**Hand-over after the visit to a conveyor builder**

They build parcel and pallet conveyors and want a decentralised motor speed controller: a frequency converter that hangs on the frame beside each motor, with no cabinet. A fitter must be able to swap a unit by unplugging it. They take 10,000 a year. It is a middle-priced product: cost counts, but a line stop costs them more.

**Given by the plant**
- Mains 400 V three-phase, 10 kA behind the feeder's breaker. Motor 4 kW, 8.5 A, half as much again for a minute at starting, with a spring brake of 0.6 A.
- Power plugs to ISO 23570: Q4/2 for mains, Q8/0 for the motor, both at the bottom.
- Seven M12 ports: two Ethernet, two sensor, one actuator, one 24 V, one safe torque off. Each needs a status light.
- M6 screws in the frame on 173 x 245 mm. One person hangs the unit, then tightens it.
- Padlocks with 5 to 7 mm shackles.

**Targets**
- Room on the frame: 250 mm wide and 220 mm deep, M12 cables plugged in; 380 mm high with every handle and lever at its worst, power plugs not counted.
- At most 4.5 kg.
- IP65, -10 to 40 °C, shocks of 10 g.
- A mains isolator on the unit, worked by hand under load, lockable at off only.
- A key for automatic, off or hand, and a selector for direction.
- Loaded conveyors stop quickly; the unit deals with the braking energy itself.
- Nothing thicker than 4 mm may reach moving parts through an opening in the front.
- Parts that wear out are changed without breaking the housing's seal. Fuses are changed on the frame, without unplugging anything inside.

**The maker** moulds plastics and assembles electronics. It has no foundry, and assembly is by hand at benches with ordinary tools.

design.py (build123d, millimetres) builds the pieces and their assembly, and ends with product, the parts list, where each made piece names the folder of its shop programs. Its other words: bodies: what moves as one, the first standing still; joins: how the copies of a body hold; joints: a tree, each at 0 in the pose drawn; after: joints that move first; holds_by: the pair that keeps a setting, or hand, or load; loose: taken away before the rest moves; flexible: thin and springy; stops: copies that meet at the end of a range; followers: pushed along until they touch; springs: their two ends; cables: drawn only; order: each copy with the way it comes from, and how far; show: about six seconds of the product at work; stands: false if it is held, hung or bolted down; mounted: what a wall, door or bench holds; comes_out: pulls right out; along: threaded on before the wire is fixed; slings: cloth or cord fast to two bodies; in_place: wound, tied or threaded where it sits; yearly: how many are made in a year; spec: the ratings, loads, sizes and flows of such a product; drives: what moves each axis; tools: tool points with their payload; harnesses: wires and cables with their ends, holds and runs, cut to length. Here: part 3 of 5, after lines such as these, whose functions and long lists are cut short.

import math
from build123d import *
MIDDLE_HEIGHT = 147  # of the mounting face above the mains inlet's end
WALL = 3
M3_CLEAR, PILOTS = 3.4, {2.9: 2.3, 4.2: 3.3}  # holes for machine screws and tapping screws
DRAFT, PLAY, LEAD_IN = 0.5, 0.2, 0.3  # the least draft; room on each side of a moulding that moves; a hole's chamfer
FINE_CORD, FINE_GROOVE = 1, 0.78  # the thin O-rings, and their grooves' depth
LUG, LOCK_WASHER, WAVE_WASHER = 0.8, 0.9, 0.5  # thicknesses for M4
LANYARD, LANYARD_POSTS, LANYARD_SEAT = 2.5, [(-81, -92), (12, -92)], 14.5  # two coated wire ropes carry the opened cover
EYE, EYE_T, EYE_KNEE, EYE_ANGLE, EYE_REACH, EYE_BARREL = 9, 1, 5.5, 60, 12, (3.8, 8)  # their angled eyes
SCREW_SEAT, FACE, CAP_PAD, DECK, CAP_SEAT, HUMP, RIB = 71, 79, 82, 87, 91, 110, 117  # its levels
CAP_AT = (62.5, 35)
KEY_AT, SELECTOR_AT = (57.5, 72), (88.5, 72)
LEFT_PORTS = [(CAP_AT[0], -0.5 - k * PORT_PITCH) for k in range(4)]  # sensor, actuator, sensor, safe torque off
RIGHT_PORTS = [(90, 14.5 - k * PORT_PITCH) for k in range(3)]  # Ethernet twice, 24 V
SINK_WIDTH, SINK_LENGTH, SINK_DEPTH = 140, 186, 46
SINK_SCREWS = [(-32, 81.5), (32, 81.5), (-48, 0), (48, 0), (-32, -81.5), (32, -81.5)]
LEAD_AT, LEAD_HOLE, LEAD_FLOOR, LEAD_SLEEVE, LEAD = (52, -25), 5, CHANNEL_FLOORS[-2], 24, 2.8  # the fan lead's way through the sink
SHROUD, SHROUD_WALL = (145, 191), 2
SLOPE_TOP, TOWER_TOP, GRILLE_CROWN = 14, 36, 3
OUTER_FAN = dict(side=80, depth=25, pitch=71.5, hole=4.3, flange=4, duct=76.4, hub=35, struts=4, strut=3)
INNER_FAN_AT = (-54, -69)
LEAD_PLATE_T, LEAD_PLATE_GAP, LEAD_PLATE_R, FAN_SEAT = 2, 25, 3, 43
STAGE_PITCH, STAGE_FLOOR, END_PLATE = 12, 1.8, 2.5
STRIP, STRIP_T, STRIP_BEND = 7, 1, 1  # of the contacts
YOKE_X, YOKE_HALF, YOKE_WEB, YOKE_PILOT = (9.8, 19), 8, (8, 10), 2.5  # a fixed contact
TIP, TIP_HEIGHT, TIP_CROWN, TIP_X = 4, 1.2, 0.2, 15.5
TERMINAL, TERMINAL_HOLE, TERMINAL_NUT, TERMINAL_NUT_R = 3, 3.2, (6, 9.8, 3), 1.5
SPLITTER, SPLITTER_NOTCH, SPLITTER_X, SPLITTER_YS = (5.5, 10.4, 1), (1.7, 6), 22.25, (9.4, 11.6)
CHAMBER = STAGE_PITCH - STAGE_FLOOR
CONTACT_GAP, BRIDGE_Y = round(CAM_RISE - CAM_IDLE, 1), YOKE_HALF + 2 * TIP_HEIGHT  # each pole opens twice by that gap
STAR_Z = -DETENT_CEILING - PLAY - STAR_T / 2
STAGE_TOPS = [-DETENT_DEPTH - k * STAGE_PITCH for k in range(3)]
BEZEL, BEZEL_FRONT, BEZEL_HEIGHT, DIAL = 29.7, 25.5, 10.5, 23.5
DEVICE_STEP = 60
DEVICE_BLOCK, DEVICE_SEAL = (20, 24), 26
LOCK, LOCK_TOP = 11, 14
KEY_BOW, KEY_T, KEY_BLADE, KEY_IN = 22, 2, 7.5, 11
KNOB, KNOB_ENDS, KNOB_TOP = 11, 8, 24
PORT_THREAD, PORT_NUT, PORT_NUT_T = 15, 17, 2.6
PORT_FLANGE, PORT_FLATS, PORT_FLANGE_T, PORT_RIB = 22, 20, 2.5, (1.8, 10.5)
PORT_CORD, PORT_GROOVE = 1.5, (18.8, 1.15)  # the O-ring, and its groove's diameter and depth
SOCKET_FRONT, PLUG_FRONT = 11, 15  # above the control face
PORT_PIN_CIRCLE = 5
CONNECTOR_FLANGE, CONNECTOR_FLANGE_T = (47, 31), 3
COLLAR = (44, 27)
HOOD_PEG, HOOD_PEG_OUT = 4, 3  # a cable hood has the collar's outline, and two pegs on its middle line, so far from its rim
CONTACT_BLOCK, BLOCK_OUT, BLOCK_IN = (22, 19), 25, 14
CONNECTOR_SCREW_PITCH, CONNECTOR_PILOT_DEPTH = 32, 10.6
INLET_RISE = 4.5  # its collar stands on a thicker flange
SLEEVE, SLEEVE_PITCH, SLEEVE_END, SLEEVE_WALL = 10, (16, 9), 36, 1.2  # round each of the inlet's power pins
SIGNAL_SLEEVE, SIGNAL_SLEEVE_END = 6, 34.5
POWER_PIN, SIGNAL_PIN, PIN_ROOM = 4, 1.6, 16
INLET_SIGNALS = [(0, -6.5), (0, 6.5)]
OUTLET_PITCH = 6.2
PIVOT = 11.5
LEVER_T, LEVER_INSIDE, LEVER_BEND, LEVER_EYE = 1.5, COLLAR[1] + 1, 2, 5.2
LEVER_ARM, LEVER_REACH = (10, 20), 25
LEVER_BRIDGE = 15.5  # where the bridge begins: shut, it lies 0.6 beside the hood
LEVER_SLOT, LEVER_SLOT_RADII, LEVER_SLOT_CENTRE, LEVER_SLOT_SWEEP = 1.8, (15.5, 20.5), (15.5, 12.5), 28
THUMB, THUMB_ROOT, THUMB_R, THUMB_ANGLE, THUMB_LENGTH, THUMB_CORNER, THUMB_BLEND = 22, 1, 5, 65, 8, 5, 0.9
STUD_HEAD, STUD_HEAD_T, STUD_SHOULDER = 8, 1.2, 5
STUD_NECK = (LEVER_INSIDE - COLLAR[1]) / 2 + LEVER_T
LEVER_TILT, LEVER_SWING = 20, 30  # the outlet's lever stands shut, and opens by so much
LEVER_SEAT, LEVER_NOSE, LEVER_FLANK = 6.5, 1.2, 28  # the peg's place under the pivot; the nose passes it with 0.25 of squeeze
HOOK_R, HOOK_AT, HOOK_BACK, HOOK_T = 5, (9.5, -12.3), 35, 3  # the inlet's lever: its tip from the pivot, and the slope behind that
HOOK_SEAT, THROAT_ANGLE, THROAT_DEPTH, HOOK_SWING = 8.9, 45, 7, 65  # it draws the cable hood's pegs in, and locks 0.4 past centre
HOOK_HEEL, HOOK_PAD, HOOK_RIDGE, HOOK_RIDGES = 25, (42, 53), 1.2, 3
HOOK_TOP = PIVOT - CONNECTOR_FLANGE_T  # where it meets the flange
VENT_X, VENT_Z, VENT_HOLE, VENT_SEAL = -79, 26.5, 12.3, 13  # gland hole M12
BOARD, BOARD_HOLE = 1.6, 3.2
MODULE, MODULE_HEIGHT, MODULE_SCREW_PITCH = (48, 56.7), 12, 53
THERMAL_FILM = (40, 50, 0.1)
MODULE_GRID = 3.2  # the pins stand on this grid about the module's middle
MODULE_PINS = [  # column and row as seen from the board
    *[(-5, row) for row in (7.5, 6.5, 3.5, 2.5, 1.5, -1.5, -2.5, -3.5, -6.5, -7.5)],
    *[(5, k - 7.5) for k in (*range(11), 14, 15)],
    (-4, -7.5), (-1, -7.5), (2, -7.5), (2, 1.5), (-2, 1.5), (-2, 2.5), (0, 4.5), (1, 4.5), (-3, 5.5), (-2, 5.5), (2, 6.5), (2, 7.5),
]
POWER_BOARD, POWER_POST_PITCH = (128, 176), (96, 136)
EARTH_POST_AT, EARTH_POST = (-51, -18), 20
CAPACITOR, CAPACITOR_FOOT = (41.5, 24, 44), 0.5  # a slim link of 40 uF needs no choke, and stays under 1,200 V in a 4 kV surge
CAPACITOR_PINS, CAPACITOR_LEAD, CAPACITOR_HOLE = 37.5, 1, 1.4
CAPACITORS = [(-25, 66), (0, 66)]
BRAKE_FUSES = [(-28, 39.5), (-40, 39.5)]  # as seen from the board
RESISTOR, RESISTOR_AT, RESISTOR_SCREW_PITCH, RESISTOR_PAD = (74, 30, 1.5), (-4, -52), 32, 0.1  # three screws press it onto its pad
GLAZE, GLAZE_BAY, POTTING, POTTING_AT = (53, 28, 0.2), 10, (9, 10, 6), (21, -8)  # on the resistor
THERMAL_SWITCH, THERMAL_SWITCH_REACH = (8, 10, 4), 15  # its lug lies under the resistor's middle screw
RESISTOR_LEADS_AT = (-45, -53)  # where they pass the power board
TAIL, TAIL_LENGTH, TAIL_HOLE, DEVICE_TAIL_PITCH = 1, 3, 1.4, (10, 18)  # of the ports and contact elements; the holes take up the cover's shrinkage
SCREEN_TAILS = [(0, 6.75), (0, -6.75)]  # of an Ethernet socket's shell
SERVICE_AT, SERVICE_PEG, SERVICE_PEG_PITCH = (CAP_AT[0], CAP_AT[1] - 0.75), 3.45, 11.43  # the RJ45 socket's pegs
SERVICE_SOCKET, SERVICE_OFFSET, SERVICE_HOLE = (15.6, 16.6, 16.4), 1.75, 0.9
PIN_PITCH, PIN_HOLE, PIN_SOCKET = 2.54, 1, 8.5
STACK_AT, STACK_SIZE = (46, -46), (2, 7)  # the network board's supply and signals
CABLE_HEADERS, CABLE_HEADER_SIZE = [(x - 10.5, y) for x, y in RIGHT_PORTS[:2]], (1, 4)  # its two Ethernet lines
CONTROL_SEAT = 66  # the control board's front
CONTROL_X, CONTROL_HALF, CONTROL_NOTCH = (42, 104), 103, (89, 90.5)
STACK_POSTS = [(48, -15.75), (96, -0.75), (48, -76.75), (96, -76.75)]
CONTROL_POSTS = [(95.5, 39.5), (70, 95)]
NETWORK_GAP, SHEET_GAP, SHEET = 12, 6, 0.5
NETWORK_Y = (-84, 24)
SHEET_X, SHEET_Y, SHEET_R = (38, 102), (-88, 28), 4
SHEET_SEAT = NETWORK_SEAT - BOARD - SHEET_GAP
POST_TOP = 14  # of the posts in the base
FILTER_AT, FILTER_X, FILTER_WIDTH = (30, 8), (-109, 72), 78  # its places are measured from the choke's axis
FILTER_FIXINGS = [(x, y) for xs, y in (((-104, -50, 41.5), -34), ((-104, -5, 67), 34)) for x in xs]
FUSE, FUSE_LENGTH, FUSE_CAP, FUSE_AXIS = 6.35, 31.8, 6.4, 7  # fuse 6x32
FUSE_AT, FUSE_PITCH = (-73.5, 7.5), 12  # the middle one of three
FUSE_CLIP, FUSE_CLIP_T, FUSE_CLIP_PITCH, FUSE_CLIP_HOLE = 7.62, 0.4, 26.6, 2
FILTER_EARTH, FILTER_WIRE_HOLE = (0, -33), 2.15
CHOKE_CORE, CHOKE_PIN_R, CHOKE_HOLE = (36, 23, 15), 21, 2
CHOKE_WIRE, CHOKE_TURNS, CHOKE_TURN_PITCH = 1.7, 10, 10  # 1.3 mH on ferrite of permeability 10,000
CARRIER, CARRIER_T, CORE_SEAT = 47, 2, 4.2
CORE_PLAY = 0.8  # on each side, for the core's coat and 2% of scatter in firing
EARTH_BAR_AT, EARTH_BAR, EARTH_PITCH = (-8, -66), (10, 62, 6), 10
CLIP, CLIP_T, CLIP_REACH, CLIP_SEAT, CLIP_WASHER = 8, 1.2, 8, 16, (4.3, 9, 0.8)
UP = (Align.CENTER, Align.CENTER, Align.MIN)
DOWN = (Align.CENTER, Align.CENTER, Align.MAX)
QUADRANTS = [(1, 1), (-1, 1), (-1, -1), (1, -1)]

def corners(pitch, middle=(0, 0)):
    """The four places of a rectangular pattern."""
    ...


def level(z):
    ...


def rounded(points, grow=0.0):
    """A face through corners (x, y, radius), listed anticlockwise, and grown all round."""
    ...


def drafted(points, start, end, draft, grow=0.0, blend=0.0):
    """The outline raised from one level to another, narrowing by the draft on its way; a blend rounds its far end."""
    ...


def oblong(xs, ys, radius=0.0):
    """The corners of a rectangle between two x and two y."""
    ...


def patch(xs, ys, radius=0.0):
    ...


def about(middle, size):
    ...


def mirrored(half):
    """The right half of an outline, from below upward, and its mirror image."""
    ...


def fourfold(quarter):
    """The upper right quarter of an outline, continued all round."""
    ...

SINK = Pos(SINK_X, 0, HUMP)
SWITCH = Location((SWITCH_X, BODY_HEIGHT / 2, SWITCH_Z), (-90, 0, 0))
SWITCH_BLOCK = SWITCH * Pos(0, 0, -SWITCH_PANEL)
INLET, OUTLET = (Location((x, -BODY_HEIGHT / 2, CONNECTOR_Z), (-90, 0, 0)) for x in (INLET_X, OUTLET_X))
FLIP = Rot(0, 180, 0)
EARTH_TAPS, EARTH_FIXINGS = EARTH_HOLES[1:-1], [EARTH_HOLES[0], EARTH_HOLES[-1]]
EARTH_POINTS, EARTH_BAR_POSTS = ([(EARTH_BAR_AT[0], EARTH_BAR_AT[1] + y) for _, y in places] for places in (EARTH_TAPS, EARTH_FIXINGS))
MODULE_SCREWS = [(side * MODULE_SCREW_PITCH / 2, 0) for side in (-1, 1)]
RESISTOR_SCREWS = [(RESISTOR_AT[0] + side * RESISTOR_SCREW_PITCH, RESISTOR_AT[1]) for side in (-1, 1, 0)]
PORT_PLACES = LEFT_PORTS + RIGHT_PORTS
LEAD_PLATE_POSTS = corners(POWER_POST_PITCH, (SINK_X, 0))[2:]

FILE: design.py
def make_fixed_contact():
    """A yoke: one leg is the terminal, the other carries the tip. Its current loop drives the arc outward into the splitters."""
    (web, end), inside, ear = YOKE_X, YOKE_HALF - STRIP_T, YOKE_WEB[0] / 2
    with BuildPart() as contact:
        with BuildSketch():
            add(patch((web, 2 * end), (-YOKE_HALF, YOKE_HALF), STRIP_BEND + STRIP_T))
            add(patch((web + STRIP_T, 2 * end), (-inside, inside), STRIP_BEND), mode=Mode.SUBTRACT)
            split(bisect_by=Plane.YZ.offset(end), keep=Keep.BOTTOM)
        extrude(amount=STRIP / 2, both=True)
        fillet(contact.edges().filter_by(Axis.Y).group_by(Axis.X)[-1], STRIP_T)
        with BuildSketch(Plane.YZ.offset(web)):  # the web's ears stand between the floors
            add(rounded(fourfold([(ear + STRIP_T, STRIP / 2, 0), (ear, STRIP / 2, STRIP_T / 2), (ear, YOKE_WEB[1] / 2, 0)])))
        extrude(amount=STRIP_T)
        with Locations(Plane.YZ.offset(web)):
            Hole(YOKE_PILOT / 2, STRIP_T)
        with Locations(Location((TIP_X, -inside, 0), (-90, 0, 0))):
            Hole(TERMINAL_HOLE / 2, STRIP_T)
    return contact.part


def make_terminal_nut():  # it stands behind a terminal, between the floors
    with BuildPart() as nut:
        with BuildSketch():
            RectangleRounded(*TERMINAL_NUT[:2], TERMINAL_NUT_R)
        extrude(amount=TERMINAL_NUT[2])
        Hole(TERMINAL / 2)  # M3
    return nut.part


def make_contact_tip():
    with BuildPart() as tip:
        with BuildSketch(Plane.XZ):
            with BuildLine():
                crown = TangentArc((0, TIP_HEIGHT), (TIP / 2, TIP_HEIGHT - TIP_CROWN), tangent=(1, 0))
                Polyline(crown @ 1, (TIP / 2, 0), (0, 0), crown @ 0)
            make_face()
        revolve(axis=Axis.Z)
    return tip.part


def splitter_outline():
    (x, y), (depth, mouth) = corners(SPLITTER)[0], SPLITTER_NOTCH
    return mirrored([(x, -y, 0.5), (x, -mouth / 2, 0.5), (x - depth, 0, 0.8), (x, mouth / 2, 0.5), (x, y, 0.5)])


def make_arc_splitter():  # one notch draws the arc in, the other lets its gas pass
    with BuildPart() as splitter:
        extrude(rounded(splitter_outline()), SPLITTER[2] / 2, both=True)
    return splitter.part


def make_spring(wire, outer, fitted_length, **_):
    with BuildPart() as spring:
        Cylinder(outer / 2, fitted_length, align=UP)
        Hole(outer / 2 - wire)
    return spring.part


# ---------------------------------------------------------------- key switch, selector and signal ports


def make_device_head():
    """Bezel and M22 barrel of a panel switch."""
    with BuildPart() as head:
        with BuildSketch(Plane.XZ):
            with BuildLine():
                flank = TangentArc((BEZEL / 2, 2), (BEZEL_FRONT / 2, BEZEL_HEIGHT), tangent=(0, 1))
                Polyline(flank @ 1, (DIAL / 2 + 0.15, BEZEL_HEIGHT), (DIAL / 2 + 0.15, 2), (0, 2), (0, -2), (8, -2), (8, -12), (11, -12), (11, 0), (BEZEL / 2, 0), flank @ 0)
            make_face()
        revolve(axis=Axis.Z)
        with Locations((0, 11.5, 0)):
            Box(3, 2.4, WALL - 0.6, align=DOWN)  # lug in the hole's notch
        with BuildSketch():  # the panel seal's groove
            Circle(DEVICE_SEAL / 2 + 1.25)
            Circle(DEVICE_SEAL / 2, mode=Mode.SUBTRACT)
        extrude(amount=FINE_GROOVE, mode=Mode.SUBTRACT)
    return head.part


def make_device_nut():
    with BuildPart() as nut:
        with BuildSketch(level(-WALL)):
            Circle(13.8)
            Circle(11, mode=Mode.SUBTRACT)
            with PolarLocations(14.2, 12):
                Circle(1.2, mode=Mode.SUBTRACT)
        extrude(amount=-5)
    return nut.part


def make_device_contacts():  # two flat contact elements, soldered to the control board
    with BuildPart() as block:
        with Locations((0, 0, CONTROL_SEAT - DECK)):
            Box(*DEVICE_BLOCK, DECK - CONTROL_SEAT - 12, align=UP)
            with Locations(*corners(DEVICE_TAIL_PITCH)):
                Cylinder(TAIL / 2, TAIL_LENGTH, align=DOWN)
        with Locations((0, 0, -12)):
            with GridLocations(10, 0, 2, 1):
                Cylinder(2, 4, align=UP)  # plungers
    return block.part


def make_key_dial():
    """The black face of the key switch, with a tick at each position."""
    with BuildPart() as dial:
        with Locations((0, 0, 2)):
            Cylinder(DIAL / 2 + 0.15, BEZEL_HEIGHT - 0.5, align=UP)
        fillet(dial.edges().group_by(Axis.Z)[-1], 1)
        Hole(LOCK / 2 + 0.1)
        with BuildSketch(level(BEZEL_HEIGHT + 1.5)):
            with PolarLocations(8.7, 3, 90 - DEVICE_STEP, 3 * DEVICE_STEP):
                Rectangle(4, 0.7)
        extrude(amount=-0.3, mode=Mode.SUBTRACT)
    return dial.part


def make_key_lock():
    with BuildPart() as lock:
        with Locations((0, 0, 2)):
            Cylinder(LOCK / 2, LOCK_TOP - 2, align=UP)
        chamfer(lock.edges().group_by(Axis.Z)[-1], 0.6)
        with Locations((0, 0, LOCK_TOP)):
            Box(KEY_T + 0.2, KEY_BLADE + 0.2, KEY_IN, align=DOWN, mode=Mode.SUBTRACT)
    return lock.part


def make_key():
    with BuildPart() as key:
        with BuildSketch(Plane.YZ):
            with Locations((0, LOCK_TOP - KEY_IN)):
                Rectangle(KEY_BLADE, KEY_IN + 8, align=(Align.CENTER, Align.MIN))
            with Locations((0, LOCK_TOP + 4 + KEY_BOW / 2)):
                Circle(KEY_BOW / 2)
            with Locations((0, LOCK_TOP + KEY_BOW)):
                SlotOverall(7, 3.2, mode=Mode.SUBTRACT)
            with Locations(*[(KEY_BLADE / 2, LOCK_TOP - z) for z in (3, 6, 9)]):
                Rectangle(1.6, 1.6, rotation=45, mode=Mode.SUBTRACT)
        extrude(amount=KEY_T / 2, both=True)
    return key.part


def make_selector_knob():
    with BuildPart() as knob:
        with BuildSketch(Plane.YZ):  # the thumb grip rises from its pointer to its tail
            with BuildLine():
                back = ThreePointArc((DIAL / 2 - 0.5, KNOB_TOP - 7), (0, KNOB_TOP - 1), (-DIAL / 2 - 1, KNOB_TOP - 1))
                Polyline(back @ 1, (-DIAL / 2 - 1, BEZEL_HEIGHT + 0.5), (DIAL / 2 - 0.5, BEZEL_HEIGHT + 0.5), back @ 0)
            make_face()
        extrude(amount=KNOB, both=True)
        with BuildSketch():  # its flanks bulge
            with BuildLine():
                flanks = [ThreePointArc((side * KNOB_ENDS / 2, -DIAL / 2 - 2), (side * KNOB / 2, 0), (side * KNOB_ENDS / 2, DIAL / 2 + 2)) for side in (1, -1)]
                for end in (0, 1):
                    Line(flanks[0] @ end, flanks[1] @ end)
            make_face()
        extrude(amount=2 * KNOB_TOP, mode=Mode.INTERSECT)
        fillet(knob.edges().filter_by_position(Axis.Z, BEZEL_HEIGHT + 1, KNOB_TOP + 1), 1.2)
        with BuildSketch(Plane.XZ):
            with BuildLine():
                dome = TangentArc((0, BEZEL_HEIGHT + 4.5), (DIAL / 2, BEZEL_HEIGHT + 0.8), tangent=(1, 0))
                Polyline(dome @ 1, (DIAL / 2, 2), (0, 2), dome @ 0)
            make_face()
        revolve(axis=Axis.Z)
    return knob.part


def port_shell(steps, bore):
    """A rear-mounted M12 shell on the control face z = 0; steps are (diameter, height) before it."""
    with BuildPart() as shell:
        Cylinder(PORT_THREAD / 2, FACE - CONTROL_SEAT, align=DOWN)
        for diameter, height in steps:
            Cylinder(diameter / 2, height, align=UP)
        chamfer(shell.edges().group_by(Axis.Z)[-1], 0.3)
        with BuildSketch(level(-WALL)):  # a flange with two flats
            Circle(PORT_FLANGE / 2)
            Rectangle(PORT_FLATS, PORT_FLANGE, mode=Mode.INTERSECT)
        extrude(amount=-PORT_FLANGE_T)
        with BuildSketch(level(-WALL)):  # the O-ring's groove
            Circle(PORT_GROOVE[0] / 2)
            Circle(PORT_THREAD / 2, mode=Mode.SUBTRACT)
        extrude(amount=-PORT_GROOVE[1], mode=Mode.SUBTRACT)
        Hole(bore / 2)
    return shell.part


def make_socket_shell():
    return port_shell([(PORT_THREAD, SOCKET_FRONT - 3), (14, SOCKET_FRONT)], 12)


def make_ethernet_socket_shell():
    with BuildPart() as shell:
        add(make_socket_shell())
        with Locations(*[(x, y, CONTROL_SEAT - FACE) for x, y in SCREEN_TAILS]):
            Cylinder(TAIL / 2, TAIL_LENGTH, align=DOWN)
    return shell.part


def make_plug_shell():
    return port_shell([(PORT_THREAD, PORT_NUT_T + 1), (12, PLUG_FRONT)], 10.4)


def port_pins(count):
    """Four contacts on their circle, and a fifth in the middle."""
    return [Rot(0, 0, 45 + 90 * k) * Pos(PORT_PIN_CIRCLE / 2, 0) for k in range(4)] + [Pos(0, 0)] * (count - 4)


def socket_insert(count, keys):
    """Five bores, of which that many have a contact."""
    with BuildPart() as insert:
        with Locations((0, 0, CONTROL_SEAT - FACE)):
            Cylinder(6, FACE - CONTROL_SEAT + SOCKET_FRONT - 9, align=UP)
            Cylinder(4.1, FACE - CONTROL_SEAT + SOCKET_FRONT - 0.3, align=UP)
            with Locations(*port_pins(count)):
                Cylinder(TAIL / 2, TAIL_LENGTH, align=DOWN)
        with BuildSketch(level(SOCKET_FRONT)):
            with Locations(*port_pins(5)):
                Circle(0.7)
            with Locations(*[Rot(0, 0, turn) * Pos(4.1, 0) for turn in keys]):
                Circle(0.9)  # coding
        extrude(amount=-9, mode=Mode.SUBTRACT)
    return insert.part


def make_signal_socket_insert():
    return socket_insert(5, [180])


def make_ethernet_socket_insert():
    return socket_insert(4, [90, 180])


def make_plug_insert():
    with BuildPart() as insert:
        with Locations((0, 0, PLUG_FRONT)):
            Cylinder(5.2, FACE - CONTROL_SEAT + PLUG_FRONT, align=DOWN)
        with BuildSketch(level(PLUG_FRONT)):
            Circle(4.25)
            with Locations((-4.25, 0)):
                Circle(0.75, mode=Mode.SUBTRACT)  # coding
        extrude(amount=-10, mode=Mode.SUBTRACT)
        with Locations(*port_pins(4)):
            Hole(0.5)
    return insert.part


def make_plug_pins():
    with BuildPart() as pins:
        with Locations(*[Pos(0, 0, CONTROL_SEAT - FACE - TAIL_LENGTH) * place for place in port_pins(4)]):
            Cylinder(TAIL / 2, TAIL_LENGTH + FACE - CONTROL_SEAT + PLUG_FRONT - 2, align=UP)
        fillet(pins.edges().group_by(Axis.Z)[-1], 0.4)
    return pins.part


def hexagon(across, height, bore):
    """A nut with turned corners, standing on z = 0."""
    with BuildPart(mode=Mode.PRIVATE) as nut:
        Cylinder(0.58 * across, height, align=UP)
        chamfer(nut.edges().filter_by(GeomType.CIRCLE), min(0.06 * across, height / 3))
        with BuildSketch():
            RegularPolygon(across / 2, 6, major_radius=False, rotation=30)
        extrude(amount=height, mode=Mode.INTERSECT)
        if bore:
            Hole(bore / 2)
    return nut.part


def make_port_nut():
    return hexagon(PORT_NUT, PORT_NUT_T, PORT_THREAD)


# ---------------------------------------------------------------- power connectors


def connector_housing(rise, flange, seat):
    """Flange, collar, and the two headed pivots of its lever, which holds the hood's pegs at that seat."""
    length = rise + PIVOT + seat - HOOD_PEG_OUT
    with BuildPart() as housing:
        with BuildSketch():
            RectangleRounded(CONNECTOR_FLANGE[0], flange, 3)
        extrude(amount=-CONNECTOR_FLANGE_T - rise)
        with BuildSketch():
            RectangleRounded(*COLLAR, 6)
        extrude(amount=-length)
        with BuildSketch(level(-CONNECTOR_FLANGE_T)):
            RectangleRounded(COLLAR[0] - 4, COLLAR[1] - 7, 4)
        extrude(amount=-length, mode=Mode.SUBTRACT)
        with BuildSketch():
            RectangleRounded(*CONTACT_BLOCK, 2.5)
            with GridLocations(CONNECTOR_SCREW_PITCH, 0, 2, 1):
                Circle(M3_CLEAR / 2)
        extrude(amount=-CONNECTOR_FLANGE_T, mode=Mode.SUBTRACT)
        extrude(connector_band(2.3), -0.8, mode=Mode.SUBTRACT)  # the gasket's seat
        with Locations(*[Location((0, -side * COLLAR[1] / 2, -PIVOT - rise), (side * 90, 0, 0)) for side in (1, -1)]):
            Cylinder(STUD_SHOULDER / 2 + 0.8, STUD_NECK - LEVER_T, align=UP)
            Cylinder(STUD_SHOULDER / 2, STUD_NECK, align=UP)
            with Locations((0, 0, STUD_NECK)):
                Cylinder(STUD_HEAD / 2, STUD_HEAD_T, align=UP)
        fillet([*housing.edges().group_by(Axis.Y)[0], *housing.edges().group_by(Axis.Y)[-1]], 0.7)
    return housing.part


def make_inlet_housing():
    return connector_housing(INLET_RISE, CONNECTOR_FLANGE[1], HOOK_SEAT)


def make_outlet_housing():
    return connector_housing(0, COLLAR[1], LEVER_SEAT)


def connector_band(width):
    x, y = CONNECTOR_FLANGE[0] / 2 - 1.8, COLLAR[1] / 2 - 1.8
    line = [(sx * x, sy * y, 3) for sx, sy in QUADRANTS]
    return rounded(line, width / 2) - rounded(line, -width / 2)


def make_connector_gasket():
    with BuildPart() as gasket:
        extrude(level(-0.8) * connector_band(1.8), 1)
    return gasket.part


INLET_PINS = {**dict(zip(("N", "L1", "L2", "L3"), corners(SLEEVE_PITCH))), "PE": (0, 0)}
OUTLET_PINS = dict(zip((1, 2, 3, 4, "PE", 5, 6, 7, 8), [(i * OUTLET_PITCH, j * OUTLET_PITCH) for j in (-1, 0, 1) for i in (-1, 0, 1)]))  # Q8/0: earth in the middle


def make_inlet_insert():
    """Each pin stands in a sleeve of its own; the earth pin lies between them."""
    with BuildPart() as sleeve:
        Cylinder(SLEEVE / 2, SLEEVE_END - CONNECTOR_FLANGE_T, align=UP)
        fillet(sleeve.edges().group_by(Axis.Z)[0], 0.6)
    with BuildPart() as insert:
        with BuildSketch(level(-CONNECTOR_FLANGE_T)):
            RectangleRounded(*CONTACT_BLOCK, 2.5)
        extrude(amount=CONNECTOR_FLANGE_T + BLOCK_IN)
        with Locations(*[(x, y, -SLEEVE_END) for x, y in corners(SLEEVE_PITCH)]):
            add(sleeve.part)
        with BuildSketch(level(-SIGNAL_SLEEVE_END)):
            Rectangle(SLEEVE, 2 * INLET_SIGNALS[1][1])
            with Locations(*INLET_SIGNALS):
                Circle(SIGNAL_SLEEVE / 2)
        extrude(amount=SIGNAL_SLEEVE_END - CONNECTOR_FLANGE_T)
        with BuildSketch(level(-SLEEVE_END)):
            with Locations(*INLET_PINS.values()):
                Circle(SLEEVE / 2 - SLEEVE_WALL)
            with Locations(*INLET_SIGNALS):
                Circle(SIGNAL_SLEEVE / 2 - SLEEVE_WALL)
        extrude(amount=PIN_ROOM, mode=Mode.SUBTRACT)
        with Locations(*INLET_PINS.values()):
            Hole(POWER_PIN / 2)
        with Locations(*INLET_SIGNALS):
            Hole(SIGNAL_PIN / 2)
    return insert.part


def make_inlet_contacts():  # the earth pin leads
    with BuildPart() as contacts:
        for name, (x, y) in INLET_PINS.items():
            with Locations((x, y, BLOCK_IN)):
                Cylinder(POWER_PIN / 2, BLOCK_IN + SLEEVE_END - (2 if name == "PE" else 4), align=DOWN)
        with Locations(*[(x, y, BLOCK_IN) for x, y in INLET_SIGNALS]):
            Cylinder(SIGNAL_PIN / 2, BLOCK_IN + SLEEVE_END - 6, align=DOWN)
        fillet(contacts.edges().filter_by(GeomType.CIRCLE).filter_by_position(Axis.Z, -SLEEVE_END, 0), 0.6)
    return contacts.part


def hook_outline():
    """About the pivot, in the open pose: a flat for each stop, the throat, the hook, and the arm to the thumb pad."""
    crest = Vector(-HOOK_TOP * math.tan(math.radians(HOOK_SWING / 2)), HOOK_TOP)
    heel = crest - Vector(HOOK_HEEL, 0).rotate(Axis.Z, HOOK_SWING)
    hub, seat, tip = HOOK_R + HOOD_PEG + PLAY, HOOD_PEG / 2, HOOK_R - 0.1
    chin = -HOOK_R * math.tan(math.radians(90 + HOOK_BACK - THROAT_ANGLE) / 2)
    throat = [(0, hub, 4), (THROAT_DEPTH, hub, seat), (THROAT_DEPTH, HOOK_R, seat), (-HOOK_R, HOOK_R, tip), (-HOOK_R, chin, tip)]
    hook = [(Vector(HOOK_AT) + Vector(u, v).rotate(Axis.Z, THROAT_ANGLE), radius) for u, v, radius in throat]
    elbow = hook[-1][0].X - hook[-1][0].Y / math.tan(math.radians(HOOK_BACK))
    arm = [(elbow, 0, 8), (HOOK_PAD[1], HOOK_TOP - 2 * HOOK_T, 2), (HOOK_PAD[1], HOOK_TOP, 1)]
    return [(corner.X, corner.Y, radius) for corner, radius in ((crest, HOOK_TOP + 1.5), (heel, 2), *hook)] + arm


def hook_gap(top, reach, blend=0.0):
    """The room between the cheeks, up to a level."""
    lean, low = math.tan(math.radians(DRAFT)), -HOOK_PAD[1]
    section = mirrored([(LEVER_INSIDE / 2 - z * lean, z, radius) for z, radius in ((low, 0), (top, blend))])
    return Solid.extrude(Plane.YZ.offset(-reach) * rounded(section), (2 * reach, 0, 0))


def make_inlet_lever():
    """A stirrup about the y axis: two hooked cheeks and a ridged thumb pad."""
    outside = LEVER_INSIDE / 2 + HOOK_T
    with BuildPart() as lever:
        with BuildSketch(Plane.XZ):
            add(rounded(hook_outline()))
            with Locations((sum(HOOK_PAD) / 2, HOOK_TOP)):
                with GridLocations(2 * HOOK_RIDGE, 0, HOOK_RIDGES, 1):
                    Circle(HOOK_RIDGE / 2)
        extrude(amount=outside, both=True)
        add([hook_gap(HOOK_TOP, HOOK_PAD[0]), hook_gap(HOOK_TOP - HOOK_T, HOOK_PAD[1], 1)], mode=Mode.SUBTRACT)
        with Locations(*[Location((0, -side * outside, 0), (side * 90, 0, 0)) for side in (1, -1)]):
            CounterBoreHole(LEVER_EYE / 2, STUD_HEAD / 2 + PLAY, HOOK_T - LEVER_T, 2 * HOOK_T)
    return lever.part


def make_outlet_insert():
    with BuildPart() as insert:
        with BuildSketch(level(-BLOCK_OUT)):
            RectangleRounded(*CONTACT_BLOCK, 2.5)
        extrude(amount=BLOCK_OUT + BLOCK_IN)
        chamfer(insert.edges().group_by(Axis.Z)[0], 0.5)
        with Locations(*OUTLET_PINS.values()):
            Hole(1.9)
    return insert.part


def make_outlet_contacts():
    with BuildPart() as contacts:
        with Locations(*[(x, y, 3 - BLOCK_OUT) for x, y in OUTLET_PINS.values()]):
            Cylinder(1.9, BLOCK_IN + BLOCK_OUT - 3, align=UP)
            Cylinder(1.25, 9, align=UP, mode=Mode.SUBTRACT)
    return contacts.part


LEVER_KNEE = LEVER_BEND + LEVER_T - LEVER_REACH  # where a cheek's bend begins


def cheek_outline():
    """About its eye, before its tilt: a flat for each stop on the base's wall, the hub, the throat and its nose; then the arm."""
    lean, seat, hub = math.radians(LEVER_FLANK), HOOD_PEG / 2, LEVER_SEAT - HOOD_PEG / 2 - PLAY
    nose = Vector(0, -LEVER_SEAT) + Vector(0, -seat - LEVER_NOSE).rotate(Axis.Z, -LEVER_FLANK)
    flank = [(x, -LEVER_SEAT - seat / math.cos(lean) - x * math.tan(lean), radius) for x, radius in ((seat, seat - 0.02), (nose.X - LEVER_NOSE, LEVER_NOSE - 0.02))]
    tail = [(PIVOT * math.tan(math.radians(LEVER_SWING / 2)), PIVOT, PIVOT + 1.5), (-14, PIVOT, 1.5), (-14, PIVOT - 4, 1.5), (-hub, 2, 2), (-hub, -hub, hub - 0.1)]
    hook = [(Vector(x, y).rotate(Axis.Z, -LEVER_TILT), radius) for x, y, radius in (*tail, (seat, -hub, seat), *flank, (nose.X - LEVER_NOSE, nose.Y - LEVER_NOSE, LEVER_NOSE - 0.1))]
    slope = math.radians(LEVER_TILT + LEVER_SWING)
    arm = [(LEVER_ARM[0], -14, 2), (LEVER_ARM[0], LEVER_KNEE, 1), (LEVER_ARM[1], LEVER_KNEE, 0), (LEVER_ARM[1], PIVOT / math.cos(slope) - LEVER_ARM[1] * math.tan(slope), 3)]
    return [(place.X, place.Y, radius) for place, radius in hook] + arm


def lever_slot(radius):
    """The corners of a curved slot; the straps between the slots let the cheek spring."""
    half, tip = LEVER_SLOT_SWEEP / 2, LEVER_SLOT / 2 - 0.02
    sides = [[(0, -r / math.cos(math.radians(half)), r), (*tuple(Vector(LEVER_SLOT / 2, -r).rotate(Axis.Z, half))[:2], tip)] for r in about(radius, LEVER_SLOT)]
    places = [(Vector(LEVER_SLOT_CENTRE) + Vector(x, y).rotate(Axis.Z, -LEVER_TILT), r) for x, y, r in mirrored(sides[1] + sides[0][::-1])]
    return [(place.X, place.Y, r) for place, r in places]


def lever_cheek():
    with BuildSketch(mode=Mode.PRIVATE) as cheek:
        add(rounded(cheek_outline()))
        Circle(LEVER_EYE / 2, mode=Mode.SUBTRACT)
        add([rounded(lever_slot(radius)) for radius in LEVER_SLOT_RADII], mode=Mode.SUBTRACT)
    return cheek.face()


def make_locking_lever():
    """A stirrup about the y axis: two cheeks, a bridge and a thumb piece."""
    inside, outside = LEVER_INSIDE / 2, LEVER_INSIDE / 2 + LEVER_T
    with BuildPart() as lever:
        extrude([Plane.XZ.offset(y) * lever_cheek() for y in (inside, -outside)], LEVER_T, dir=(0, -1, 0))
        with BuildSketch(Plane.YZ.offset(LEVER_BRIDGE)):
            add(patch((-outside, outside), (-LEVER_REACH, 0), LEVER_BEND + LEVER_T))
            add(patch((-inside, inside), (LEVER_T - LEVER_REACH, 0), LEVER_BEND), mode=Mode.SUBTRACT)
            add(patch((-outside, outside), (LEVER_KNEE, 0)), mode=Mode.SUBTRACT)
        extrude(amount=LEVER_ARM[1] - LEVER_BRIDGE)
        with BuildLine(Plane.XZ) as middle:
            root = Line((LEVER_ARM[1], LEVER_T / 2 - LEVER_REACH), (LEVER_ARM[1] + THUMB_ROOT, LEVER_T / 2 - LEVER_REACH))
            bend = JernArc(root @ 1, root % 1, THUMB_R + LEVER_T / 2, -THUMB_ANGLE)
            Line(bend @ 1, bend @ 1 + (bend % 1) * THUMB_LENGTH)
        with BuildSketch(Plane(root @ 0, (0, 1, 0), (1, 0, 0))):
            Rectangle(THUMB, LEVER_T)
        sweep(path=middle.line)
        fillet(lever.edges().filter_by(lambda edge: abs(edge.length - LEVER_T) < 1e-3).group_by(Axis.X)[-1], THUMB_CORNER)
        fillet(lever.edges().filter_by(Axis.Z).filter_by_position(Axis.X, *about(LEVER_ARM[1], 0.1)).filter_by_position(Axis.Y, *about(0, THUMB + 0.1)), THUMB_BLEND)
    return lever.part


def make_vent_plug():  # membrane vent, M12 x 1.5
    with BuildPart() as plug:
        add(hexagon(17, 3, 0))
        Cylinder(8, 6, align=UP)
        fillet(plug.edges().group_by(Axis.Z)[-1], 1.5)
        Cylinder(6, 10, align=DOWN)
        Cylinder(3.5, 10, align=DOWN, mode=Mode.SUBTRACT)
        with BuildSketch():  # the O-ring's groove
            Circle(VENT_SEAL / 2 + 1.25)
            Circle(VENT_SEAL / 2, mode=Mode.SUBTRACT)
        extrude(amount=FINE_GROOVE, mode=Mode.SUBTRACT)
    return plug.part


def make_vent_nut():
    return hexagon(17, 4, 12)

# ---------------------------------------------------------------- boards and what they carry


BRAKE_CLIPS = [(x, y) for x, middle in BRAKE_FUSES for y in about(middle, FUSE_CLIP_PITCH)]


def make_power_board():
    """Its parts face the base; the power module sits on its underside. Seen from that side x runs to the left."""
    with BuildPart() as board:
        with BuildSketch():
            RectangleRounded(*POWER_BOARD, 3)
            with Locations(*corners(POWER_POST_PITCH)):
                Circle(BOARD_HOLE / 2, mode=Mode.SUBTRACT)
            with Locations(*[(-x, y) for x, y in (*MODULE_SCREWS, EARTH_POST_AT, RESISTOR_LEADS_AT, LEAD_AT)]):
                Circle(4.5, mode=Mode.SUBTRACT)
            with Locations(*[(i * MODULE_GRID, j * MODULE_GRID) for i, j in MODULE_PINS]):
                Circle(0.42, mode=Mode.SUBTRACT)
            with Locations(*[(-x, y) for x, y in CAPACITORS]):
                with GridLocations(0, CAPACITOR_PINS, 1, 2):
                    Circle(CAPACITOR_HOLE / 2, mode=Mode.SUBTRACT)
            with Locations(*BRAKE_CLIPS):
                with GridLocations(0, FUSE_CLIP, 1, 2):
                    Circle(FUSE_CLIP_HOLE / 2, mode=Mode.SUBTRACT)
        extrude(amount=BOARD)
    return board.part


def make_power_module():  # rectifier, brake chopper, six IGBTs and a thermistor
    with BuildPart() as module:
        with BuildSketch():
            RectangleRounded(*MODULE, 3)
            with Locations(*MODULE_SCREWS):
                Circle(5.2, mode=Mode.SUBTRACT)
        extrude(amount=MODULE_HEIGHT)
        with BuildSketch():  # mounting clamps
            RectangleRounded(62.8, 16.4, 4)
            with Locations(*MODULE_SCREWS):
                Circle(2.25, mode=Mode.SUBTRACT)
        extrude(amount=1.5)
        Box(*THERMAL_FILM, align=UP, mode=Mode.SUBTRACT)
        with Locations(*[(i * MODULE_GRID, j * MODULE_GRID, MODULE_HEIGHT) for i, j in MODULE_PINS]):
            Cylinder(0.32, 3.5, align=UP)
    return module.part


def make_thermal_film():  # under the module's ceramic
    with BuildPart() as film:
        Box(*THERMAL_FILM, align=UP)
    return film.part


def make_link_capacitor():  # a potted box on four feet
    length, width, _ = CAPACITOR
    with BuildPart() as case:
        Box(*CAPACITOR, align=UP)
        fillet(case.edges().filter_by_position(Axis.Z, 1, CAPACITOR[2]), 0.8)
        with BuildSketch():
            Rectangle(length, width - 6)
            Rectangle(length - 6, width)
        extrude(amount=CAPACITOR_FOOT, mode=Mode.SUBTRACT)
        with BuildSketch(level(CAPACITOR_FOOT)):
            with GridLocations(CAPACITOR_PINS, 0, 2, 1):
                Circle(CAPACITOR_LEAD / 2)
        extrude(amount=-CAPACITOR_FOOT - TAIL_LENGTH)
    return case.part


def resistor_sheet(thickness):
    with BuildPart() as sheet:
        with BuildSketch():
            RectangleRounded(*RESISTOR[:2], 2)
            with GridLocations(RESISTOR_SCREW_PITCH, 0, 3, 1):
                Circle(2.25, mode=Mode.SUBTRACT)
        extrude(amount=thickness)
    return sheet.part


def make_braking_resistor():  # its steel plate
    return resistor_sheet(RESISTOR[2])


def make_resistor_pad():
    return resistor_sheet(RESISTOR_PAD)


def make_thermal_switch():  # a bimetal disc in an insulating case, on a lug
    width, length, _ = THERMAL_SWITCH
    with BuildPart() as switch:
        with Locations((0, length / 2 - THERMAL_SWITCH_REACH)):
            Box(*THERMAL_SWITCH, align=UP)
        fillet(switch.edges().group_by(Axis.Z)[-1], 0.5)
        with BuildSketch():
            SlotCenterPoint((0, -width / 2), (0, 0), width)
            Circle(2.15, mode=Mode.SUBTRACT)
        extrude(amount=LUG)
    return switch.part


def make_resistor_film():  # insulating glaze, the printed and overglazed track, and its potted ends
    length, width, glaze = GLAZE
    with BuildPart() as film:
        for z, margin in ((0, 0), (glaze, 5)):
            with BuildSketch(level(z)):
                RectangleRounded(length - margin, width - margin, 1)
                SlotCenterPoint((0, -width / 2), (0, 0), GLAZE_BAY + margin, mode=Mode.SUBTRACT)
            extrude(amount=glaze)
        with Locations(POTTING_AT):
            Box(*POTTING, align=UP)
        fillet(film.edges().group_by(Axis.Z)[-1], 0.8)
    return film.part


def socket_pins(rows, count):
    return [((i - (rows - 1) / 2) * PIN_PITCH, ((count - 1) / 2 - j) * PIN_PITCH) for j in range(count) for i in range(rows)]


def make_pin_socket(rows, count):  # for 0.64 square pins
    with BuildPart() as socket:
        Box(rows * PIN_PITCH, count * PIN_PITCH, PIN_SOCKET, align=UP)
        with Locations(*socket_pins(rows, count)):
            Box(0.3, 0.6, TAIL_LENGTH, align=DOWN)
            with Locations((0, 0, PIN_SOCKET)):
                Box(0.9, 0.9, PIN_SOCKET - 2, align=DOWN, mode=Mode.SUBTRACT)
    return socket.part


SERVICE_PINS = [((k - 3.5) * PIN_PITCH / 2, (2.5 + k % 2) * PIN_PITCH) for k in range(8)]  # from the middle of the pegs


def make_service_socket():  # upright RJ45, IEC 60603-7
    with BuildPart() as socket:
        with Locations((0, SERVICE_OFFSET)):
            Box(*SERVICE_SOCKET, align=UP)
        with BuildSketch(level(SERVICE_SOCKET[2])):
            with Locations((0, SERVICE_OFFSET + 5.5)):
                for size in ((11.9, 6.85), (6.25, 8.4), (4.1, 10.9)):  # the plug, its latch and the latch's tip
                    Rectangle(*size, align=(Align.CENTER, Align.MAX))
        extrude(amount=2.5 - SERVICE_SOCKET[2], mode=Mode.SUBTRACT)
        with Locations((0, SERVICE_OFFSET + 5.5, 2.5)):
            with GridLocations(1.02, 0, 8, 1):
                Box(0.45, 1.2, 7, align=UP)  # contact springs
        with GridLocations(SERVICE_PEG_PITCH, 0, 2, 1):
            Cylinder(SERVICE_PEG / 2 - 0.1, TAIL_LENGTH, align=DOWN)
        with Locations(*SERVICE_PINS):
            Cylinder(0.25, TAIL_LENGTH, align=DOWN)
    return socket.part


def make_control_board():
    (left, right), (x, y) = CONTROL_X, CONTROL_NOTCH
    upper = [(right, y, 2), (x, y, 9), (x, CONTROL_HALF, 2), (left, CONTROL_HALF, 2)]
    with BuildPart() as board:
        extrude(rounded([(u, -v, r) for u, v, r in reversed(upper)] + upper), BOARD)
        with Locations(*STACK_POSTS, *CONTROL_POSTS):
            Hole(BOARD_HOLE / 2)
        with Locations(*PORT_PLACES):
            with Locations(*port_pins(4)):
                Hole(TAIL_HOLE / 2)
        with Locations(*RIGHT_PORTS[:2]):
            with Locations(*SCREEN_TAILS):
                Hole(TAIL_HOLE / 2)
        with Locations(*LEFT_PORTS[:3], *corners(DEVICE_TAIL_PITCH, KEY_AT), *corners(DEVICE_TAIL_PITCH, SELECTOR_AT)):
            Hole(TAIL_HOLE / 2)
        with Locations(SERVICE_AT):
            with GridLocations(SERVICE_PEG_PITCH, 0, 2, 1):
                Hole(SERVICE_PEG / 2)
            with Locations(*SERVICE_PINS):
                Hole(SERVICE_HOLE / 2)
        for places, size in (([STACK_AT], STACK_SIZE), (CABLE_HEADERS, CABLE_HEADER_SIZE)):
            with Locations(*places):
                with Locations(*socket_pins(*size)):
                    Hole(PIN_HOLE / 2)
    return board.part


def make_network_board():
    with BuildPart() as board:
        extrude(patch((CONTROL_X[0], CONTROL_X[1] - 2), NETWORK_Y, 2), BOARD)
        with Locations(*STACK_POSTS):
            Hole(BOARD_HOLE / 2)
    return board.part


def make_insulating_sheet():  # between the motor wires and the signal boards
    with BuildPart() as sheet:
        extrude(patch(SHEET_X, SHEET_Y, SHEET_R), SHEET)
        with Locations(*STACK_POSTS):
            Hole(M3_CLEAR / 2)
    return sheet.part


CHOKE_PINS = [Rot(0, 0, 120 * phase + side * 38) * Pos(CHOKE_PIN_R, 0) for phase in range(3) for side in (-1, 1)]
FUSES = [(FUSE_AT[0], FUSE_AT[1] + k * FUSE_PITCH) for k in (1, 0, -1)]
FUSE_CLIPS = [(x, y) for middle, y in FUSES for x in about(middle, FUSE_CLIP_PITCH)]


def make_filter_board():
    with BuildPart() as board:
        with BuildSketch():
            add(patch(FILTER_X, about(0, FILTER_WIDTH), 3))
            with Locations(*FILTER_FIXINGS):
                Circle(BOARD_HOLE / 2, mode=Mode.SUBTRACT)
            with Locations(*FUSE_CLIPS):
                with GridLocations(FUSE_CLIP, 0, 2, 1):
                    Circle(FUSE_CLIP_HOLE / 2, mode=Mode.SUBTRACT)
            with Locations(*CHOKE_PINS):
                Circle(CHOKE_HOLE / 2, mode=Mode.SUBTRACT)
            with Locations(FILTER_EARTH):
                Circle(FILTER_WIRE_HOLE / 2, mode=Mode.SUBTRACT)
        extrude(amount=BOARD)
    return board.part


def make_fuse():
    with BuildPart() as fuse:
        with BuildSketch(Plane.YZ.offset(-FUSE_LENGTH / 2), Plane.YZ.offset(FUSE_LENGTH / 2 - FUSE_CAP)):
            Circle(FUSE / 2)
        extrude(amount=FUSE_CAP)
        Cylinder(FUSE / 2 - 0.3, FUSE_LENGTH, rotation=(0, 90, 0))
        fillet([*fuse.edges().group_by(Axis.X)[0], *fuse.edges().group_by(Axis.X)[-1]], 0.4)
    return fuse.part


def make_fuse_clip():
    """Two jaws with flared lips, on two legs; an ear at +x stops the fuse's end."""
    waist, lip = 0.38 * FUSE, FUSE_AXIS + 0.6 * FUSE
    inside = mirrored([(waist, FUSE_CLIP_T, 0.2), (waist, lip - 1.4, 0), (waist + 0.9, lip, 0)])
    with BuildPart() as clip:
        with BuildSketch(Plane.YZ):
            for grow, mode in ((FUSE_CLIP_T, Mode.ADD), (0, Mode.SUBTRACT)):
                add(rounded(inside, grow), mode=mode)
                with Locations((0, FUSE_AXIS)):
                    Circle(FUSE / 2 + grow, mode=mode)
            split(bisect_by=Plane.XZ.offset(-lip))
        extrude(amount=(FUSE_CLIP + FUSE_CLIP_T) / 2, both=True)
        ear = (FUSE_LENGTH - FUSE_CLIP_PITCH) / 2 + 0.6
        extrude(Plane.YZ.offset(ear) * patch((1, FUSE / 2 + 0.1), about(FUSE_AXIS, 2)), FUSE_CLIP_T)
        with GridLocations(FUSE_CLIP, 0, 2, 1):
            Box(FUSE_CLIP_T, 1.6, TAIL_LENGTH, align=DOWN)
    return clip.part


def choke_section(grow):
    outside, inside, height = CHOKE_CORE
    return Plane.XZ * rounded(oblong((inside / 2, outside / 2), (CORE_SEAT, CORE_SEAT + height), 1), grow)


def make_choke_core():
    with BuildPart() as core:
        revolve(choke_section(0), Axis.Z)
    return core.part


def make_choke_carrier():
    """Three barriers part the phases; the core is glued onto the seats between them, and the wires' ends pass through the plate."""
    outside, inside, height = CHOKE_CORE
    with BuildPart() as carrier:
        Cylinder(CARRIER / 2, CARRIER_T, align=UP)
        ribs = [((0, inside / 2 - CORE_PLAY), height + 2), ((outside / 2 + CORE_PLAY, CARRIER / 2 - 1), height + 2), ((1, CARRIER / 2 - 2), 0)]
        with PolarLocations(0, 3, 60):
            add([drafted(oblong(span, about(0, CARRIER_T), 0.5), CARRIER_T, CORE_SEAT + top, DRAFT) for span, top in ribs])
        with Locations(*CHOKE_PINS):
            Hole(CHOKE_HOLE / 2)
    return carrier.part


def make_choke_winding():  # one phase
    with BuildPart() as winding:
        span = CHOKE_TURNS * CHOKE_TURN_PITCH
        revolve(Rot(0, 0, -span / 2) * (choke_section(CHOKE_WIRE * 0.75) - choke_section(0)), Axis.Z, span)
        way = choke_section(CHOKE_WIRE / 2 + 0.2).wire()
        turn = Solid.sweep(Face(Wire.make_circle(CHOKE_WIRE / 2, Plane(way @ 0, z_dir=way % 0))), way)
        with PolarLocations(0, CHOKE_TURNS, (CHOKE_TURN_PITCH - span) / 2, span):
            add(turn)
        for pin in CHOKE_PINS[:2]:  # its ends go down through the carrier and the board
            with BuildLine(Plane((0, 0, 0), pin.position, pin.position.cross(Vector(0, 0, 1)))) as end:
                FilletPolyline((CHOKE_PIN_R, -TAIL_LENGTH), (CHOKE_PIN_R, 2 * CORE_SEAT), (CHOKE_CORE[0] / 2 + 0.3, 2 * CORE_SEAT), radius=1.2)
            add(Solid.sweep(Face(Wire.make_circle(CHOKE_WIRE / 2, Plane(pin.position - (0, 0, TAIL_LENGTH)))), end.wire()))
    return winding.part


def make_earth_bar():
    with BuildPart() as bar:
        with BuildSketch():
            Rectangle(*EARTH_BAR[:2])
            with Locations(*EARTH_TAPS):
                Circle(2, mode=Mode.SUBTRACT)  # M4
            with Locations(*EARTH_FIXINGS):
                Circle(M3_CLEAR / 2, mode=Mode.SUBTRACT)
        extrude(amount=EARTH_BAR[2])
    return bar.part


# ---------------------------------------------------------------- standard parts


def make_wire_clip(bore):  # nylon P-clip, closed
    with BuildPart() as clip:
        with BuildSketch(Plane.XZ):
            Rectangle(bore / 2 + CLIP_REACH + 5, 2 * CLIP_T, align=Align.MIN)
            with Locations((0, bore / 2 + CLIP_T)):
                Circle(bore / 2 + CLIP_T)
                Circle(bore / 2, mode=Mode.SUBTRACT)
        extrude(amount=5, both=True)
        fillet(clip.edges().filter_by(Axis.Z).group_by(Axis.X)[-1], 4)
        with Locations((bore / 2 + CLIP_REACH, 0)):
            Hole(2.2)
    return clip.part


PAN_HEADS = {2.9: (5.5, 2.4), 3: (5.6, 2.4), 4: (8, 3.1), 4.2: (8, 3.5), 5: (9.5, 3.7)}  # ISO 7045 and tapping screws


def make_screw(size, length, head=None, point=0.12):
    """Pan head with a cross recess; the shank points to -z."""
    across, height = head or PAN_HEADS[size]
    with BuildPart() as screw:
        with BuildSketch(Plane.XZ):
            with BuildLine():
                crown = TangentArc((across / 5, height), (across / 2, height / 2), tangent=(1, 0))
                tip = [(size / 2, point * size - length), (size / 2 - min(point, 0.4) * size, -length), (0, -length)]
                Polyline(crown @ 1, (across / 2, 0), (size / 2, 0), *tip, (0, height), crown @ 0)
            make_face()
        revolve(axis=Axis.Z)
        with BuildSketch(Plane.XZ, Plane.YZ):
            Polygon((-0.3 * across, height), (-0.08 * across, 0.3 * height), (0.08 * across, 0.3 * height), (0.3 * across, height), align=None)
        extrude(amount=0.06 * across, both=True, mode=Mode.SUBTRACT)
    return screw.part


def make_tie_screw():  # ISO 4762, M3 x 45
    with BuildPart() as screw:
        Cylinder(2.75, 3, align=UP)
        Cylinder(1.5, 45, align=DOWN)
        chamfer([*screw.edges().group_by(Axis.Z)[0], *screw.edges().group_by(Axis.Z)[-1]], 0.3)
        with BuildSketch(level(3)):
            RegularPolygon(1.25, 6, major_radius=False)
        extrude(amount=-1.65, mode=Mode.SUBTRACT)
    return screw.part


def make_tapping_screw(size, length):
    return make_screw(size, length, point=0.8)


def make_insert(size, length):
    with BuildPart() as insert:
        Cylinder(size / 2 + 0.5, length, align=DOWN)
        Hole(size / 2)
    return insert.part


def make_headed_insert(size, body, length, head, head_t):
    with BuildPart() as insert:
        Cylinder(body / 2, length, align=DOWN)
        Cylinder(head / 2, head_t, align=DOWN)
        Hole(size / 2)
    return insert.part


EYE_BEND = Pos(EYE_KNEE, 0, EYE_T / 2) * Rot(0, 90 - EYE_ANGLE, 0)  # z runs along the barrel


def make_lanyard_eye():  # crimped onto the rope
    (barrel, grip), mitre = EYE_BARREL, EYE_T / 2 * math.tan(math.radians(EYE_ANGLE / 2))
    neck = [(end.X, end.Z, 0) for end in ((EYE_BEND * Pos(side * EYE_T / 2, 0, EYE_REACH - grip + 1)).position for side in (1, -1))]
    with BuildPart() as eye:
        with BuildSketch(Plane.XZ):
            add(rounded([(0, 0, 0), (EYE_KNEE + mitre, 0, 2 * EYE_T), *neck, (EYE_KNEE - mitre, EYE_T, EYE_T), (0, EYE_T, 0)]))
        extrude(amount=EYE / 2 - 1, both=True)
        Cylinder(EYE / 2, EYE_T, align=UP)
        Hole(2.15)
        with Locations(EYE_BEND * Pos(0, 0, EYE_REACH)):
            Cylinder(barrel / 2, grip, align=DOWN)
            Hole(LANYARD / 2, grip - 2)
    return eye.part


STANDOFFS = {3: (5.5, 6), 4: (7, 8)}  # across flats, and the stud's length


def standoff_bore(size, length):
    return min(2.5 * size, length - 1.5)


def make_standoff(size, length):
    across, stud = STANDOFFS[size]
    with BuildPart() as standoff:
        add(hexagon(across, length, 0))
        Cylinder(size / 2, stud, align=DOWN)
        chamfer(standoff.edges().group_by(Axis.Z)[0], 0.3)
        with Locations((0, 0, length)):
            Hole(size / 2, standoff_bore(size, length))
    return standoff.part


def make_spring_pin(size, length):  # ISO 8752
    with BuildPart() as pin:
        Cylinder(size / 2, length, align=UP)
        chamfer(pin.edges().filter_by(GeomType.CIRCLE), size / 10)
        Hole(0.3 * size)
        Box(0.12 * size, size, length, align=(Align.CENTER, Align.MAX, Align.MIN), mode=Mode.SUBTRACT)
    return pin.part


def make_washer(bore, outside, thickness, split=0.0):
    with BuildPart() as washer:
        Cylinder(outside / 2, thickness, align=UP)
        Hole(bore / 2)
        if split:
            Box(split, outside, thickness, align=(Align.CENTER, Align.MAX, Align.MIN), mode=Mode.SUBTRACT)
    return washer.part


def make_o_ring(bore, cord):
    with BuildPart() as ring:
        Torus((bore + cord) / 2, cord / 2)
    return ring.part


# ---------------------------------------------------------------- places in the product's frame

HOUSING = Location((0, 0, MIDDLE_HEIGHT), (90, 0, 0))
FRONT, BACK, ABOVE, BELOW, LEFT, RIGHT = [0, -1, 0], [0, 1, 0], [0, 0, 1], [0, 0, -1], [-1, 0, 0], [1, 0, 0]


def on_wall(place, z):
    return HOUSING * Pos(*place, z)


def on_sink(place, z):
    """A place on the heat sink, z from its flat face."""
    return HOUSING * SINK * Pos(*place, z)


def point(place, x=0, y=0, z=0):
    return [round(v, 3) for v in (place * Pos(x, y, z)).position]


SWITCH_PLACE, INLET_PLACE, OUTLET_PLACE = HOUSING * SWITCH, HOUSING * INLET, HOUSING * OUTLET
CONNECTOR_PLACES = [INLET_PLACE, OUTLET_PLACE]
INLET_PIVOT, OUTLET_PIVOT = INLET_PLACE * Pos(0, 0, -PIVOT - INLET_RISE), OUTLET_PLACE * Pos(0, 0, -PIVOT)
KEY_PLACE, SELECTOR_PLACE, CAP_PLACE = on_wall(KEY_AT, DECK), on_wall(SELECTOR_AT, DECK), on_wall(CAP_AT, CAP_SEAT)
SIGNAL_SOCKETS = [on_wall(place, FACE) for place in LEFT_PORTS[:3]]
ETHERNET_SOCKETS = [on_wall(place, FACE) for place in RIGHT_PORTS[:2]]
SUPPLY_PLUGS = [on_wall(place, FACE) for place in (RIGHT_PORTS[2], LEFT_PORTS[3])]
OUTER_FAN_PLACE = on_sink((0, 0), SINK_DEPTH + TOWER_TOP - SHROUD_WALL - OUTER_FAN["depth"]) * Rot(0, 0, 90)
LEAD_PLATE_Z = HUMP - MODULE_HEIGHT - BOARD - LEAD_PLATE_GAP - LEAD_PLATE_T
LEAD_PLATE_SEATS = [on_wall(place, LEAD_PLATE_Z) * FLIP for place in LEAD_PLATE_POSTS]
INNER_FAN_PLACE = on_wall(INNER_FAN_AT, LEAD_PLATE_Z + LEAD_PLATE_T) * Rot(0, 0, 90)
BASE_EYES = [on_wall(place, LANYARD_SEAT) * Rot(0, 0, turn) for place, turn in zip(LANYARD_POSTS, (0, 180))]
SINK_SEATS = [on_sink(place, -WALL) * FLIP for place in SINK_SCREWS]
SINK_EYES = [place * Rot(0, 0, -90) for place in SINK_SEATS[4:]]  # they are the washers of the two lowest screws
EARTH_SEATS = [on_wall(place, POST_TOP + EARTH_BAR[2]) for place in EARTH_POINTS] + [on_sink(EARTH_POST_AT, -LOCK_WASHER - EARTH_POST) * FLIP]
POWER_SEATS = [on_sink(place, -MODULE_HEIGHT - BOARD) * FLIP for place in corners(POWER_POST_PITCH)]
CONTROL_SEATS = [on_wall(place, CONTROL_SEAT - BOARD) * FLIP for place in CONTROL_POSTS]
SHEET_SEATS = [on_wall(place, SHEET_SEAT - SHEET) * FLIP for place in STACK_POSTS]
RESISTOR_SEATS = [on_sink(place, -RESISTOR_PAD - RESISTOR[2] - lug) * FLIP for place, lug in zip(RESISTOR_SCREWS, (0, 0, LUG))]
SCREEN_SEATS, ON_WASHER = [CONTROL_SEATS[0], POWER_SEATS[0]], Pos(0, 0, WAVE_WASHER)
FILM_PLACE = on_sink(RESISTOR_AT, -RESISTOR_PAD - RESISTOR[2]) * FLIP
CHOKE_PLACE, POWER_FACE = on_wall(FILTER_AT, POST_TOP + BOARD), on_sink((0, 0), -MODULE_HEIGHT - BOARD) * FLIP
BLOCK_PLACE, REARWARD = HOUSING * SWITCH_BLOCK, Rot(-90, 0, 0)
PAWL_PLACES = [BLOCK_PLACE * Pos(0, 0, STAR_Z) * Rot(0, 0, turn) for turn in (0, 180)]
POLE_PLACES = [BLOCK_PLACE * Pos(0, 0, top - STAGE_FLOOR - CHAMBER / 2) for top in STAGE_TOPS]
YOKE_PLACES = [place * side for side in (FLIP, Pos()) for place in POLE_PLACES]  # the three on the mains side, then the load side's
BRIDGE_PLACES = [place * Pos(0, BRIDGE_Y) * REARWARD for place in POLE_PLACES]
TERMINAL_PLACES = [place * Pos(TIP_X, -YOKE_HALF) * Rot(90, 0, 0) for place in YOKE_PLACES]
